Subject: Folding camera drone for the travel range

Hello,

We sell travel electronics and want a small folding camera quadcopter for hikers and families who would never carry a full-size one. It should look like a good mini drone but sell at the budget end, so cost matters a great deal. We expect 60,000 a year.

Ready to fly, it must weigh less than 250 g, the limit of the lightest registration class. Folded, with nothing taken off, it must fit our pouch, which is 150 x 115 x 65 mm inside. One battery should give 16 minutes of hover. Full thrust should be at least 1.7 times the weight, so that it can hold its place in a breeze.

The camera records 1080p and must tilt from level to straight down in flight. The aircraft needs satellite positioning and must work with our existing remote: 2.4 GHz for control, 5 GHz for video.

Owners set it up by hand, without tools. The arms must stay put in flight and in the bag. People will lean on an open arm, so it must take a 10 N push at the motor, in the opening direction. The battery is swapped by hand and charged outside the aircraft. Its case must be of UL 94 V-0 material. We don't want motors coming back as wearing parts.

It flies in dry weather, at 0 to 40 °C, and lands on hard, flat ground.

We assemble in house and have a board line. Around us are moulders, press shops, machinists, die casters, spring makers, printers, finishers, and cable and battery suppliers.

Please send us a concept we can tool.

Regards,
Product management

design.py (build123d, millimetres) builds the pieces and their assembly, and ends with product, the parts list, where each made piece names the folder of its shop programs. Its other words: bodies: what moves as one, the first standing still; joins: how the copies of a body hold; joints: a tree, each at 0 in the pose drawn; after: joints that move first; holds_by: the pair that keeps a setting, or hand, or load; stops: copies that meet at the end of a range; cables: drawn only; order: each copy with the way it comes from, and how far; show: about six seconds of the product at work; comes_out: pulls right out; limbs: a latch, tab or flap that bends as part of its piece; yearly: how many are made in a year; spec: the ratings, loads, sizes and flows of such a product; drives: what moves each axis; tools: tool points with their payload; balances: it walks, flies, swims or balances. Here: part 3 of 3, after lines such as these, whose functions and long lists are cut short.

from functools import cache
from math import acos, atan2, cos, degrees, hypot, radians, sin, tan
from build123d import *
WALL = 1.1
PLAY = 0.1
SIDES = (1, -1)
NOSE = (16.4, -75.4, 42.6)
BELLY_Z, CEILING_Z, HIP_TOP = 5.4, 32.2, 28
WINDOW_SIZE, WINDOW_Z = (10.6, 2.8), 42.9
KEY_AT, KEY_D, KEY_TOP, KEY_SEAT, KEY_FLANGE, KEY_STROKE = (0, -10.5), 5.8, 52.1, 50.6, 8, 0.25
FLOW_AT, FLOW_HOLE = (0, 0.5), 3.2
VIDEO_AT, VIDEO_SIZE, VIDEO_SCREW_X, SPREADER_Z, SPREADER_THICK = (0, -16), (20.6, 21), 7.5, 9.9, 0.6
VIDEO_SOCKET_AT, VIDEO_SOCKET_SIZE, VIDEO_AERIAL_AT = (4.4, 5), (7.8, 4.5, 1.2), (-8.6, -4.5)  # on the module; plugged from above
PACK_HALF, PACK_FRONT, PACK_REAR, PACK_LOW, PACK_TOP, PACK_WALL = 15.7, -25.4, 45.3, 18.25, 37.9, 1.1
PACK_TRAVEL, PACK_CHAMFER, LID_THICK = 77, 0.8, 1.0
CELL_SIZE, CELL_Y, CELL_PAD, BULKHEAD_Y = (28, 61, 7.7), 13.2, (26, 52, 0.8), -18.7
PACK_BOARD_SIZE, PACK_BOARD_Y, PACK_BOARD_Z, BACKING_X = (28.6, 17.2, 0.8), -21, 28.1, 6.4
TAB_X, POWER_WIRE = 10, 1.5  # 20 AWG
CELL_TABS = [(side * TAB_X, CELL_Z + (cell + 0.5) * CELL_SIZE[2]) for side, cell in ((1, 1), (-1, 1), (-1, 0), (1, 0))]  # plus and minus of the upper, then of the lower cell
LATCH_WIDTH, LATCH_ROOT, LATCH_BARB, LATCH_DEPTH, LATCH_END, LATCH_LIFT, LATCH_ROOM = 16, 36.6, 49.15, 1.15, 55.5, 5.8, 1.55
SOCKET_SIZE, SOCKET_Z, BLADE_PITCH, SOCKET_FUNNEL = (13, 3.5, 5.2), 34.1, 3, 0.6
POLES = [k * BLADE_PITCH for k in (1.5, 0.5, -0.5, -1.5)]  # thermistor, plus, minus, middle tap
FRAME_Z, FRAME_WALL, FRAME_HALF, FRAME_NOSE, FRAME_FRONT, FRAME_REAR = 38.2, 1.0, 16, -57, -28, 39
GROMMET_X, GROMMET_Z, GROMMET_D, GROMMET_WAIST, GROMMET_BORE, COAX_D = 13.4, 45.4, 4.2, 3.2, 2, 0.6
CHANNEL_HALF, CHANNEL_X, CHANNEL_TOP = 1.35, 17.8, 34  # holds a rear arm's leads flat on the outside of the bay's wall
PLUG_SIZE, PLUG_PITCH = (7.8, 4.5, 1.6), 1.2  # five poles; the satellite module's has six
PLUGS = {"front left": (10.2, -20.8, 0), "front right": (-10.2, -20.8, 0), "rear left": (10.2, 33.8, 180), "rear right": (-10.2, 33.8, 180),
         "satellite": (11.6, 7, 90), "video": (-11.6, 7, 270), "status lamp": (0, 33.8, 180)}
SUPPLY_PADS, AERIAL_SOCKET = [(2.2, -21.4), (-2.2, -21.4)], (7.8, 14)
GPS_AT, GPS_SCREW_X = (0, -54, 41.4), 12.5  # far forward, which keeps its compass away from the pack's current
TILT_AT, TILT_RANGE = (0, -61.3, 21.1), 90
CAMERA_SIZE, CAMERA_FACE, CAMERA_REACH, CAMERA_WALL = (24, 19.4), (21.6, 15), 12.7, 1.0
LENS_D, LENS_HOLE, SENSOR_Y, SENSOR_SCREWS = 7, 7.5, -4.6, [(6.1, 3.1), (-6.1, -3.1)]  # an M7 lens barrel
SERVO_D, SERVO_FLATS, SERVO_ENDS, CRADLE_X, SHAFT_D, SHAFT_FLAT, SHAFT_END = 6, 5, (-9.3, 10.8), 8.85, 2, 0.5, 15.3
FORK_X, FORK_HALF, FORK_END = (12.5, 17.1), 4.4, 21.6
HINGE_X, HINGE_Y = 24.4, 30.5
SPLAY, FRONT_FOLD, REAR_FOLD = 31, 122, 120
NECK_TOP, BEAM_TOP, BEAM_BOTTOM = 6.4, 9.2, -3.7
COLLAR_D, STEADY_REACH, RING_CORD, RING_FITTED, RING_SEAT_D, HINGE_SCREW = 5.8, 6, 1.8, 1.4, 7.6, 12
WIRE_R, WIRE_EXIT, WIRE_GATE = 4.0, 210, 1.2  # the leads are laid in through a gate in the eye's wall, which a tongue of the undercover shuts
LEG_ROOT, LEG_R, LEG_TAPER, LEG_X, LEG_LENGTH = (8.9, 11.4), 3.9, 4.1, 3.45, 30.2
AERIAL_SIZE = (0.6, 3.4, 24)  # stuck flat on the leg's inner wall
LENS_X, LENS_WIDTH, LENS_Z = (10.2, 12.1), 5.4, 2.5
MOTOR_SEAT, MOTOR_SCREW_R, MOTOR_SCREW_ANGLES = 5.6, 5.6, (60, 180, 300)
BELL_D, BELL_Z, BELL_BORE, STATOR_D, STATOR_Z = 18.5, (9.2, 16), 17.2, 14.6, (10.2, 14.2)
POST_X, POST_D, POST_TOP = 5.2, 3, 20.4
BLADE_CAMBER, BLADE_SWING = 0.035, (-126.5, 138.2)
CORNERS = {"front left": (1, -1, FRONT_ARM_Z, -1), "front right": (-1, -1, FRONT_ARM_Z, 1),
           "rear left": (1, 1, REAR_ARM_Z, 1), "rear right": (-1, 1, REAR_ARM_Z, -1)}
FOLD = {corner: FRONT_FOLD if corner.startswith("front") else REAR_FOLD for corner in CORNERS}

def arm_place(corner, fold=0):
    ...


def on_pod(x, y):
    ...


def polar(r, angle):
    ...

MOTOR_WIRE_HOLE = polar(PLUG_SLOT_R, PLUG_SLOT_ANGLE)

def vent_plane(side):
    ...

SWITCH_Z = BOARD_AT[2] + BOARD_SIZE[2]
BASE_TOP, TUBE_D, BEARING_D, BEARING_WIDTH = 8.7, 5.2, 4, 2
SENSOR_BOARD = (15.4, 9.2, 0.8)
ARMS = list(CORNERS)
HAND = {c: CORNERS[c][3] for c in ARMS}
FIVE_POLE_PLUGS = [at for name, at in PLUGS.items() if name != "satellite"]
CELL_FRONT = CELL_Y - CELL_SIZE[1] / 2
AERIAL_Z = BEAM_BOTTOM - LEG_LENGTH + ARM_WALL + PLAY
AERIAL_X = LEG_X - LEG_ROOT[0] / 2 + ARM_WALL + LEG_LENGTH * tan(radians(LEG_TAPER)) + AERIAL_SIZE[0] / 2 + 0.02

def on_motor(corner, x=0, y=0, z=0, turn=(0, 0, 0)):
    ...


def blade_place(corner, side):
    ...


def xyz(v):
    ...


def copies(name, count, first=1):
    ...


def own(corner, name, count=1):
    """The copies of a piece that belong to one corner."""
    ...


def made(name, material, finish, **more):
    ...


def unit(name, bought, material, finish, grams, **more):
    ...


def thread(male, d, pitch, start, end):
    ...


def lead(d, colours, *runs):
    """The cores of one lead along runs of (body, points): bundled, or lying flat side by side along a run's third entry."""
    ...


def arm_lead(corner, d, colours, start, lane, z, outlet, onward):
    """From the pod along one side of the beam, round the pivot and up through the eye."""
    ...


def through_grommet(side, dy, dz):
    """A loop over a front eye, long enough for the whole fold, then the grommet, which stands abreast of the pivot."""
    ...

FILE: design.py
def to_socket(corner, shift, in_grommet):
    """From an arm's eye to its socket on the flight board. A rear lead loops up inside the hip and climbs the channel, also abreast of its pivot."""
    side, end, z, _ = CORNERS[corner]
    x, y, _ = PLUGS[corner]
    plug = [(x + side * shift, y + end * (PLUG_SIZE[1] / 2 + reach), PLUG_Z + reach / 8) for reach in (1.8, 0)]
    if end < 0:
        return [("body", [*through_grommet(side, *in_grommet), (side * (9 + shift), -29.6 + shift, 45), (side * (8.8 + shift), -27.4, 44.2), *plug])]
    loop = [(side * (x - shift / 2), y + shift, up) for x, y, up in ((21.2, 26, 20.4), (20.6, 24.2, 23.2), (19.6, 26.6, 25.8), (18.6, HINGE_Y - 0.4, 26.4))]
    channel = [(side * 17.5, HINGE_Y + shift, up) for up in (28, CHANNEL_TOP, FRAME_Z + FRAME_WALL)]
    over = [(side * (16.6 - shift / 2), 32.4 + shift, 40.8), (side * (16.5 - shift / 2), 36.6, 41), (side * 14.6, 39 + shift, 42.4)]
    return [("body", loop), ("body", channel, AFT), ("body", [*over, *plug])]


def tilted(*points):
    return [Vector(TILT_AT) + p for p in points]


GREY, BLACK = "#c9c9cb plastic", "#141415 plastic"
MOTOR = "brushless outrunner motor 1404, 2200 KV, 7.4 V 3 A, with two blade posts"
SERVO = "geared micro servo 6 x 20, plastic planetary 242:1 with potentiometer, 3.3 V 0.15 A"
SWITCH = "tact switch 6 x 6 x 5, 12 V 50 mA"
COVERS = dict(zip(ARMS, ("Left leg cover-1", "Right leg cover-1", "Left arm cover-1", "Right arm cover-1")))
UP, DOWN, AFT, FORE = [0, 0, 1], [0, 0, -1], [0, 1, 0], [0, -1, 0]
BLADE_JOINTS = [(c, f"{c} blade {k + 1}", side) for c in ARMS for k, side in enumerate(SIDES)]
INNER_TOE, OUTER_TOE = 10, 7  # folded blades lean away from the body


def folded_blades(corner):
    return {name: side * 90 - HAND[c] * (OUTER_TOE if side == HAND[c] else INNER_TOE) for c, name, side in BLADE_JOINTS if c == corner}


def blade_range(corner):
    """A blade swings until its trailing or leading edge meets the root of its twin."""
    return sorted(HAND[corner] * angle for angle in BLADE_SWING)


def before_folding(corner):
    """Blades fold first, and the rear arm before the front arm of its side."""
    rear = corner.replace("front", "rear")
    own_rotor = {corner + " rotor": SPLAY, **folded_blades(corner)}
    return own_rotor if rear == corner else {**before_folding(rear), rear + " fold": REAR_FOLD, **own_rotor}


def put(names, way, travel=30):
    return {"put": [names] if isinstance(names, str) else names, "from": way, "travel": travel}


def aerials(corner):
    return own(corner, "Aerial") if corner.startswith("front") else []


def motor_copies(corner):
    return [*own(corner, "Motor base"), *own(corner, "Motor stator"), *own(corner, "Motor bearing", 2), *own(corner, "Motor bell"), *own(corner, "Motor hub")]


def arm_steps(corner):
    return {"group": corner + " arm", "steps": [
        {"put": own(corner, "Arm")}, put(own(corner, "Pod lamp"), UP), put(own(corner, "Pod lens"), UP), put(motor_copies(corner), UP),
        put(own(corner, "Motor screw", 3), DOWN), put(f"@{corner} leg" if aerials(corner) else COVERS[corner], DOWN), put(own(corner, "Arm screw", 4), DOWN, 40)]}


PAIR, PHASES, SIGNALS = ("red", "black"), ("red", "black", "white"), ("red", "white", "grey", "black")
PLUG_Z, VIDEO_TOP = SWITCH_Z + PLUG_SIZE[2] / 2, SPREADER_Z + SPREADER_THICK + 2
VIDEO_PLUG = (VIDEO_AT[1] + VIDEO_SOCKET_AT[1] - VIDEO_SOCKET_SIZE[1] / 2, VIDEO_TOP + 0.7)  # y and z where the wires leave
LAMP_PLUG_END = PLUGS["status lamp"][1] + PLUG_SIZE[1] / 2
MOTOR_END = [(*on_pod(*MOTOR_WIRE_HOLE), STATOR_Z[0] - 0.6), (*on_pod(*MOTOR_WIRE_HOLE), MOTOR_SEAT - 1.2), (*on_pod(-7, 3), 1.6)]
LAMP_END = [(*on_pod(LENS_X[0] + 0.55, 1), LENS_Z + 0.6), (*on_pod(LENS_X[0] + 0.6, 2.1), LENS_Z), (*on_pod(LENS_X[0] + 0.6, 2.2), LENS_Z - 1.3),
            (*on_pod(LENS_X[0] - 0.8, 3.4), -0.2), (*on_pod(2, 1), 0.5), (*on_pod(-7, -2.4), 1.6)]
AERIAL_END = [(*on_pod(AERIAL_X - AERIAL_SIZE[2] * sin(radians(LEG_TAPER)) + PLAY, 0), AERIAL_Z + AERIAL_SIZE[2] - PLAY), (*on_pod(LEG_X - 1.4, 0), BEAM_BOTTOM + 1), (*on_pod(-2, -1.5), -0.2), (*on_pod(-7, -2.5), 0.4)]
AERIAL_WAYS = [[*through_grommet(1, -0.45, 0.5), (8.4, -30.4, 46.4), (7.4, -22, 46.4), (7.8, 8, 45.2), (*AERIAL_SOCKET, SWITCH_Z + 2)],
               [*through_grommet(-1, -0.45, 0.5), (-8.8, -32.4, 45), (-8.6, -33.4, 41), (-8.8, -33.8, 37), (-11, -38, 35.6), (-13, -45, 34.4), (-14.4, -43, 30.6), (-14.6, -35, 28.6),
                (-15, -29.6, 25), (-15, -28.8, 17.4), (-13.6, -27.8, 13.6), (-11, -25, 13.2), (VIDEO_AERIAL_AT[0], VIDEO_AT[1] + VIDEO_AERIAL_AT[1] - 1, VIDEO_PLUG[1])]]
LEADS = [
    *[arm_lead(c, 0.55, PHASES, MOTOR_END, 2.7, 3.6, WIRE_EXIT - 11, to_socket(c, 0.4, (0.4, 0))) for c in ARMS],
    *[arm_lead(c, 0.4, PAIR, LAMP_END, -2.7, 4.2, WIRE_EXIT + 3, to_socket(c, -0.83, (-0.4, -0.45))) for c in ARMS],
    *[arm_lead(c, COAX_D, ["grey"], AERIAL_END, -2.9, 3.2, WIRE_EXIT + 15, [("body", onward)]) for c, onward in zip(ARMS, AERIAL_WAYS)],
    # battery plug to flight board: the two wires lie together, so that their fields cancel
    *[lead(POWER_WIRE, [colour], ("body", [(pole, FRAME_FRONT - 2.5, SOCKET_Z), *[(side * POWER_WIRE / 2, *at) for at in ((-32.8, 37), (-31.4, 42), (-27.4, 44.8))], (x, y - 2, SWITCH_Z + 2), (x, y, SWITCH_Z + 0.2)]))
      for side, pole, (x, y), colour in zip(SIDES, POLES[1:], SUPPLY_PADS, PAIR)],
    # satellite, video and flow modules; the two leads to the belly have a loop, so that they are plugged in while it lies open beside the body
    lead(0.4, (*SIGNALS, "blue", "green"), ("body", [(10.5, GPS_AT[1] + 10, GPS_AT[2] + 0.9), (10.5, GPS_AT[1] + 12, 44.4), (10.2, -36, 47.6), (10.2, -28, 48.2), (14.2, -18, 47), (16.4, 2, 44.6),
                                                      (16, PLUGS["satellite"][1] - 0.6, PLUG_Z + 0.2), (PLUGS["satellite"][0] + PLUG_SIZE[1] / 2, PLUGS["satellite"][1], PLUG_Z)])),
    lead(0.45, (*SIGNALS, "blue"), ("body", [(-VIDEO_SOCKET_AT[0], *VIDEO_PLUG), (-VIDEO_SOCKET_AT[0], -19, VIDEO_PLUG[1]), (-8, -25.4, VIDEO_PLUG[1]), (-11.4, -28, 14), (-12.6, -28.4, 17.8), (-12.6, -28.6, 23.6),
                                             (-10.6, -32.6, 27), (-9, -41, 28.4), (-7, -46, 34.6), (-6.4, -39, 35.8), (-6.2, -33.6, 37), (-6, -32.4, 42), (-6.6, -28.4, 47.2), (-13.6, -20, 47.2), (-16.4, 2, 44.6),
                                             (-16, PLUGS["video"][1] - 0.6, PLUG_Z + 0.2), (PLUGS["video"][0] - PLUG_SIZE[1] / 2, PLUGS["video"][1], PLUG_Z)])),
    lead(0.35, SIGNALS, ("body", [(0, FLOW_AT[1] - 3, BELLY_Z + WALL + 3.8), (0, -4.2, 12.4), (0, -5.6, VIDEO_TOP + 0.9), (0, -7, VIDEO_TOP)])),
    # status lamp, camera and tilt servo
    lead(0.4, PAIR, ("body", [(4.1, NOSE[1] + 3, WINDOW_Z), (4.2, -70.6, 43.6), (5, -66, 45.4), (6, -56, 46.8), (5.5, -34, 47.4), (6.5, -10, 46.6), (2, 30, 45.4),
                              (1.6, LAMP_PLUG_END + 1.8, 44.8), (1.6, LAMP_PLUG_END, PLUG_Z)])),
    lead(0.35, SIGNALS, ("camera", tilted((-6, SENSOR_Y + SENSOR_BOARD[2], 3.6), (-7.4, -2.4, 4.7), (-10, -2, 4.2), (-10.2, -0.8, 1.4), (-12.4, 0.2, 0.9))),
         ("body", [*tilted((-13.9, 1.2, 1), (-14.2, 3.4, 1.4), (-14.6, 8, 1.6), (-14.8, FORK_END, 2.6), (-12.4, 24.4, 4), (0, 26.4, 4), (9.6, 30.4, 3.4), (11.6, 33.4, 0.6), (11.6, 33.4, -4.6)),
                   (10.4, -27.8, 14.2), (7, -25.4, VIDEO_PLUG[1]), (VIDEO_SOCKET_AT[0] - 0.7, -19, VIDEO_PLUG[1]), (VIDEO_SOCKET_AT[0] - 0.7, *VIDEO_PLUG)])),
    lead(0.35, PHASES, ("camera", tilted((SERVO_ENDS[0], 0.4, -0.8), (-12.4, 0.4, -0.9))),
         ("body", [*tilted((-13.9, 1.2, -1), (-14.2, 3.4, -0.9), (-14.6, 8, -0.6), (-14.8, 18, 1), (-14.8, FORK_END, 1.6), (-14.6, 23, 3.4), (-11.6, 23.6, 4.8), (0, 25.2, 4), (10.4, 29.4, 3.6), (12.8, 32.8, 0.6),
                           (12.8, 32.8, -4.6)), (11.6, -27.8, 14.2), (8.2, -25.4, VIDEO_PLUG[1]), (VIDEO_SOCKET_AT[0] + 0.7, -19, VIDEO_PLUG[1]), (VIDEO_SOCKET_AT[0] + 0.7, *VIDEO_PLUG)])),
    # each cell's two leads run straight through the bulkhead to their own pads
    *[lead(POWER_WIRE, [colour], ("pack", [(x, CELL_FRONT, z), (x, PACK_BOARD_Y, z)])) for (x, z), colour in zip(CELL_TABS, 2 * PAIR)],
]
ALL_BLADES_FOLDED = {name: angle for c in ARMS for name, angle in folded_blades(c).items()}
BOARD_PLUGS = [*copies("Lead plug", len(FIVE_POLE_PLUGS)), "Satellite plug-1"]
PACK_COPIES = ["Pack tub-1", "Pack lid-1", "Pack cap-1", "Cell pad-1", "Cell-1", "Cell-2", "Pack board-1", "Pack socket-1"]

product = {
    "name": "Folding camera quadcopter",
    "yearly": 60000,
    "pieces": {
        **made("Lower body", "PC-ABS", GREY), **made("Top cover", "PC-ABS", GREY), **made("Belly cover", "PC-ABS", GREY), **made("Bay frame", "ABS", GREY),
        **made("Left nose mesh", "ABS", BLACK), **made("Right nose mesh", "ABS", BLACK), **made("Vent insert", "ABS", BLACK),
        **made("Nose window", "PC", "#d8d8da plastic"), **made("Pod lens", "PC", "#d8d8da plastic"), **made("Power key", "ABS", GREY),
        **made("Arm CCW", "PA6-GF30", GREY), **made("Arm CW", "PA6-GF30", GREY),
        **made("Left leg cover", "PA6-GF30", GREY), **made("Right leg cover", "PA6-GF30", GREY), **made("Left arm cover", "PA6-GF30", GREY), **made("Right arm cover", "PA6-GF30", GREY),
        **made("Detent leaf", "stainless spring steel 301", "stainless steel", flexible=True),
        **made("Blade CCW", "PA6-GF30", "#38383a plastic"), **made("Blade CW", "PA6-GF30", "#38383a plastic"),
        **made("Camera front", "ABS", BLACK), **made("Camera back", "ABS", BLACK), **made("Camera window", "PC", "clear"),
        **made("Lower bracket", "ABS", BLACK), **made("Upper bracket", "ABS", BLACK), **made("Damper", "silicone", "black rubber"),
        **made("Pack tub", "ABS V0", GREY), **made("Pack lid", "ABS V0", GREY), **made("Pack cap", "ABS V0", GREY),
        **made("Flight board", "FR4", "green"), **made("Pack board", "FR4", "green"), **made("Heat spreader", "aluminium 1050-H14", "aluminium"),
        **unit("Motor base", MOTOR, "aluminium", "aluminium", 0.9,
               threads=[thread(False, 1.6, 0.35, (*polar(MOTOR_SCREW_R, a), MOTOR_SEAT), (*polar(MOTOR_SCREW_R, a), BASE_TOP)) for a in MOTOR_SCREW_ANGLES]),
        **unit("Motor stator", MOTOR, "copper on silicon steel", "copper", 3.8), **unit("Motor bearing", MOTOR, "bearing steel", "steel", 0.15),
        **unit("Motor bell", MOTOR, "steel", "chrome", 3.0),
        **unit("Motor hub", MOTOR, "aluminium", "black anodised", 1.0,
               threads=[thread(False, 1.6, 0.35, (0, side * POST_X, POST_TOP), (0, side * POST_X, POST_TOP - 3.8)) for side in SIDES]),
        **unit("Tilt servo", SERVO, "acetal and steel", "black plastic", 1.7), **unit("Tilt servo output", SERVO, "steel", "steel", 0.1),
        **unit("Camera module", "camera module 1080p with M7 lens, 3.3 V 0.3 W", "FR4 and glass", "#33404a plastic", 1.8),
        **unit("Video module", "5 GHz Wi-Fi video module with top-entry sockets for camera, flow sensor and tilt servo, 3.3 V 1 W", "FR4", "#1c3f77 plastic", 3.5),
        **unit("Flow module", "optical flow camera module, 3.3 V 0.1 W", "FR4", "black plastic", 0.9),
        **unit("Satellite module", "GPS and compass module with 18 x 18 x 2 ceramic patch, 3.3 V 0.15 W", "FR4 and ceramic", "#c9b38a plastic", 5.5),
        **unit("Cell", "lithium polymer pouch cell 772861, 3.7 V 1300 mAh 15 C", "lithium polymer", "aluminium", 27),
        **unit("Pack socket", "battery blade socket with funnel mouths, 4 poles, 15 A", "PA6 and brass", "black plastic", 0.6),
        **unit("Battery plug", "battery blade plug, 4 poles, 15 A", "PA6 and brass", "black plastic", 0.8),
        **unit("Lead plug", "keyed wire-to-board plug in its socket, 5 poles, 1.2 mm pitch, 3 A", "PA6 and brass", "white plastic", 0.15),
        **unit("Satellite plug", "keyed wire-to-board plug in its socket, 6 poles, 1.2 mm pitch, 3 A", "PA6 and brass", "white plastic", 0.18),
        **unit("Cell pad", "double-sided foam tape 26 x 52 x 0.8", "foam", "black rubber", 0.2),
        **unit("Power switch", SWITCH, "PA6 and steel", "black plastic", 0.25), **unit("Switch plunger", SWITCH, "PA6", "black plastic", 0.03),
        **unit("Pod lamp", "LED 0805 with series resistor on leads, 7.4 V 10 mA", "epoxy", "white plastic", 0.02),
        **unit("Status lamp", "LED 0805 on leads, 2.8 V 10 mA", "epoxy", "white plastic", 0.02),
        **unit("Aerial", "printed strip aerial, 2.4 and 5 GHz", "FR4 and copper", "green", 0.15),
        **unit("Hinge shim", "acetal shim washer 4.5 x 8 x 0.25", "acetal (POM)", "white plastic", 0.01),
        **unit("Hinge ring", "O-ring 4.5 x 1.8, 60 Shore A", "rubber EPDM", "black rubber", 0.06),
        **unit("Key pad", "double-sided adhesive foam pad 3.5 x 1.5", "foam", "black rubber", 0.01),
        **unit("Lead grommet", "slit cable grommet, strain relief for a 2 mm bundle", "rubber NBR", "black rubber", 0.03),
        **unit("Blade screw", "wafer head screw M1.6 x 3, cross recess, with thread lock", "steel", "nickel", 0.14, threads=[thread(True, 1.6, 0.35, (0, 0, 0), (0, 0, -3))]),
        **unit("Damper screw", "washer head tapping screw 1.4 x 4, cross recess", "steel", "zinc steel", 0.14, threads=[thread(True, 1.4, -0.63, (0, 0, 0), (0, 0, -4))]),
        **unit("Motor screw", "pan head screw M1.6 x 4, cross recess, with thread lock", "steel", "zinc steel", 0.12, threads=[thread(True, 1.6, 0.35, (0, 0, 0), (0, 0, -4))]),
        "Shell screw": {"bought": "TAPPING 1.7x5"}, "Hinge screw": {"bought": f"TAPPING 1.7x{HINGE_SCREW}"},
        "Belly screw": {"bought": "TAPPING 1.4x8"}, "Video screw": {"bought": "TAPPING 1.4x5.5"}, "Bracket screw": {"bought": "TAPPING 1.4x6"},
        **{name + " screw": {"bought": "TAPPING 1.4x4"} for name in ("Frame", "Sensor", "Camera", "Arm", "Board", "Satellite")},
    },
    "bodies": {
        "body": ["Lower body-1"],
        **{c + " arm": [*own(c, "Arm"), COVERS[c], *aerials(c), *own(c, "Arm screw", 4), *own(c, "Pod lens"), *own(c, "Pod lamp"), *motor_copies(c)[:4], *own(c, "Motor screw", 3)] for c in ARMS},
        **{c + " rotor": [*motor_copies(c)[4:], *own(c, "Blade screw", 2)] for c in ARMS},
        **{name: [own(c, "Blade", 2)[side < 0]] for c, name, side in BLADE_JOINTS},
        "camera": ["Camera front-1", "Camera back-1", "Camera window-1", "Camera module-1", "Tilt servo-1", *copies("Sensor screw", 2), *copies("Camera screw", 2)],
        "pack": PACK_COPIES,
        "key": ["Power key-1", "Key pad-1", "Switch plunger-1"],
    },
    "joins": [
        *[[own(c, "Pod lens")[0], own(c, "Arm")[0], "glue"] for c in ARMS], *[[own(c, "Pod lamp")[0], own(c, "Pod lens")[0], "glue"] for c in ARMS],
        *[[aerials(c)[0], COVERS[c], "glue"] for c in ARMS[:2]],
        ["Status lamp-1", "Nose window-1", "glue"], ["Camera window-1", "Camera front-1", "glue"], ["Flow module-1", "Belly cover-1", "glue"],
        ["Key pad-1", "Switch plunger-1", "glue"], ["Power key-1", "Key pad-1", "glue"], *[[grommet, "Bay frame-1", "glue"] for grommet in copies("Lead grommet", 2)],
        ["Tilt servo-1", "Camera front-1", "glue"], ["Tilt servo output-1", "Lower bracket-1", "glue"],  # the flats carry the torque, and the glue fills their play
        *[[vent, "Top cover-1", "glue"] for vent in copies("Vent insert", 2)],
        *[[part, "Flight board-1", "solder"] for part in (*BOARD_PLUGS, "Power switch-1")],
        ["Battery plug-1", "Bay frame-1", "glue"], ["Pack socket-1", "Pack board-1", "solder"],
        ["Pack lid-1", "Pack tub-1", "weld"], ["Pack cap-1", "Pack tub-1", "snap"],  # the weld is ultrasonic; the rim is drawn as welded, without its energy director
        ["Cell pad-1", "Pack tub-1", "glue"], ["Cell-1", "Cell pad-1", "glue"], ["Cell-2", "Cell-1", "glue"],  # adhesive tape
    ],
    "joints": [
        *[{"name": c + " fold", "type": "hinge", "on": "body", "moves": c + " arm", "at": xyz(arm_place(c)), "axis": [0, 0, -HAND[c]], "range": [0, FOLD[c]],
           "after": before_folding(c), "holds_by": [own(c, "Detent leaf")[0], own(c, "Arm")[0]]} for c in ARMS],
        *[{"name": c + " rotor", "type": "hinge", "on": c + " arm", "moves": c + " rotor", "at": xyz(on_motor(c, z=STATOR_Z[0])), "axis": [0, 0, HAND[c]]} for c in ARMS],
        *[{"name": name, "type": "hinge", "on": c + " rotor", "moves": name, "at": xyz(blade_place(c, side) * Location((0, 0, POST_TOP - 2))), "axis": UP,
           "range": blade_range(c), "holds_by": "load"} for c, name, side in BLADE_JOINTS],
        {"name": "camera tilt", "type": "hinge", "on": "body", "moves": "camera", "at": list(TILT_AT), "axis": [1, 0, 0], "range": [0, TILT_RANGE]},
        {"name": "pack", "type": "slide", "on": "body", "moves": "pack", "at": [0, CELL_Y, PACK_BOARD_Z], "axis": AFT, "range": [0, PACK_TRAVEL], "comes_out": True,
         "after": {"latch": LATCH_LIFT}, "holds_by": ["Pack tub-1", "Lower body-1"]},
        {"name": "power key", "type": "slide", "on": "body", "moves": "key", "at": [*KEY_AT, KEY_SEAT], "axis": DOWN, "range": [0, KEY_STROKE], "holds_by": ["Switch plunger-1", "Power switch-1"]},
    ],
    "stops": [*[{"joint": c + " fold", "at": angle, "between": [own(c, "Arm")[0], "Top cover-1" if angle and c.startswith("front") else "Lower body-1"]} for c in ARMS for angle in (0, FOLD[c])],
              *[{"joint": name, "at": angle, "between": own(c, "Blade", 2)} for c, name, _ in BLADE_JOINTS for angle in blade_range(c)],
              {"joint": "power key", "at": 0, "between": ["Power key-1", "Top cover-1"]}, {"joint": "power key", "at": KEY_STROKE, "between": ["Switch plunger-1", "Power switch-1"]}],
    "limbs": [{"name": "latch", "of": "Pack tub-1", "box": [[-LATCH_WIDTH / 2 - 0.3, LATCH_ROOT + 0.2, PACK_LOW - 2], [LATCH_WIDTH / 2 + 0.3, LATCH_END + 1, PACK_LOW + PACK_WALL + 2]],
               "at": [0, LATCH_ROOT, PACK_LOW + PACK_WALL / 2], "axis": [1, 0, 0], "range": [0, LATCH_LIFT]}],
    # a rotor lifts 0.52 N at 7,900 rpm and 1.6 A, and 1.03 N at 11,000 rpm and 3 A: twice the weight in all; the speed listed is the motor's off load
    "drives": [*[{"joint": c + " rotor", "by": [own(c, "Motor stator")[0], own(c, "Motor bell")[0]], "rated": 0.007, "peak": 0.012, "speed": 90000, "brake": False} for c in ARMS],
               {"joint": "camera tilt", "by": ["Tilt servo-1", "Tilt servo output-1"], "rated": 0.01, "peak": 0.025, "speed": 60, "brake": False}],  # the case turns with the camera
    "tools": [{"on": "Camera window-1", "at": xyz(Vector(TILT_AT) - (0, CAMERA_REACH, 0)), "payload_kg": 0}],
    "balances": True,
    # Supply rails
    #   VBAT  7.4 V, 4 A in hover and 12.4 A peak: two cells -> 20 AWG leads -> pack board (15 A fuse; the protection trips above 25 A) -> blade socket and plug -> 20 AWG pair -> flight board
    #         The socket's outer poles are the thermistor and the cells' middle tap, for a balancing charger that is not drawn
    #   3V3   3.3 V, 0.8 A from a 2 A step-down, which a tap on the top key starts and which then holds itself on, through a reset too.
    #         Held for two seconds, the key stops it without the processors; that shuts all bridges and so cuts the four drives.
    #         It feeds the processors, sensors, radio, status lamp, satellite, video and flow modules, camera, tilt servo
    # Loads
    #   each motor: its own sensorless speed controller (three half bridges, 5 A, over a shunt by which it keeps to 3 A) -> five-pole plug -> three phase wires through the arm; no brake or encoder
    #   each pod lamp: VBAT and a switched return on the other two poles of that plug -> a pair through the arm
    #   status lamp: a plug; satellite module: a six-pole plug with the receiver's serial lines and the compass's I2C bus
    #   video module: video plug, and on from its sockets to the camera, the tilt servo and the flow module
    #   aerials: a coaxial lead to a strip in each front leg, the left one from the receiver and the right one from the video module
    "cables": [core for cores in LEADS for core in cores],
    "order": [
        {"group": "camera", "steps": [
            {"put": ["Camera front-1"]}, put("Camera window-1", FORE), put("Camera module-1", AFT), put(copies("Sensor screw", 2), AFT),
            put(["Tilt servo-1", "Tilt servo output-1"], AFT), put("Camera back-1", AFT), put(copies("Camera screw", 2), AFT)]},
        {"group": "camera unit", "steps": [
            {"put": ["Lower bracket-1"]}, put(copies("Damper", 4), UP), put("@camera", UP), put("Upper bracket-1", UP), put(copies("Bracket screw", 3), UP)]},
        {"group": "belly", "steps": [
            {"put": ["Belly cover-1"]}, put("Flow module-1", UP), put("Heat spreader-1", UP), put("Video module-1", UP), put(copies("Video screw", 2), UP),
            put("@camera unit", UP), put(copies("Damper screw", 4), UP)]},
        *[{"group": c + " leg", "steps": [{"put": [COVERS[c]]}, put(aerials(c), UP)]} for c in ARMS[:2]],
        *[arm_steps(c) for c in ARMS],
        {"group": "flight board", "steps": [{"put": ["Flight board-1"]}, put(BOARD_PLUGS, UP), put(["Power switch-1", "Switch plunger-1"], UP), put("Key pad-1", UP)]},
        {"group": "window", "steps": [{"put": ["Nose window-1"]}, put("Status lamp-1", AFT)]},
        {"group": "cover", "steps": [{"put": ["Top cover-1"]}, *[put(f"Vent insert-{k + 1}", xyz(-vent_plane(side).z_dir), 8) for k, side in enumerate(SIDES)]]},
        {"group": "pack board", "steps": [{"put": ["Pack board-1"]}, put("Pack socket-1", FORE)]},
        {"group": "pack", "steps": [{"put": ["Pack tub-1"]}, put("Cell pad-1", UP), put("Cell-1", UP), put("Cell-2", UP), put("@pack board", UP), put("Pack lid-1", UP), put("Pack cap-1", AFT)]},
        {"put": ["Lower body-1"]}, put(copies("Hinge ring", 4), UP), put(copies("Hinge shim", 4), UP),
        *[put(f"@{c} arm", UP, 50) for c in ARMS], put(copies("Detent leaf", 2, 3), UP),
        put("Bay frame-1", UP, 40), put(copies("Frame screw", 4), UP, 40), put(copies("Detent leaf", 2), UP), put(copies("Lead grommet", 2), UP), put("Battery plug-1", UP),
        put("@flight board", UP), put(copies("Board screw", 4), UP), put("Satellite module-1", UP), put(copies("Satellite screw", 2), UP),
        put(["Left nose mesh-1", "Right nose mesh-1"], UP), put("@window", UP), put("Power key-1", UP), put("@cover", UP, 45),
        put(copies("Shell screw", 3), DOWN, 45), put(copies("Hinge screw", 4), DOWN, 45), put("@belly", DOWN, 40), put(copies("Belly screw", 4), DOWN),
        *[put(own(c, "Blade", 2), UP) for c in ARMS], put(copies("Blade screw", 8), UP), put("@pack", AFT, PACK_TRAVEL),
    ],
    "show": [
        {"move": {"power key": KEY_STROKE}, "seconds": 0.2}, {"light": True, "move": {"power key": 0}, "seconds": 0.2},
        {"move": {**{c + " rotor": 1440 for c in ARMS}, "camera tilt": TILT_RANGE}, "seconds": 1.6, "steady": True},
        {"move": {**{c + " rotor": 2520 + SPLAY for c in ARMS}, "camera tilt": 0}, "seconds": 1.2, "steady": True},
        {"move": ALL_BLADES_FOLDED, "seconds": 0.8},
        {"move": {c + " fold": FOLD[c] for c in ARMS[2:]}, "seconds": 1.1}, {"move": {c + " fold": FOLD[c] for c in ARMS[:2]}, "seconds": 1.1},
    ],
    "spec": {"grams": 217, "volts": 7.4, "watts": 32, "run_hours": 0.27,
             "loads": [{"on": own(c, "Motor base")[0], "newtons": 1.2, "way": UP} for c in ARMS]},
}
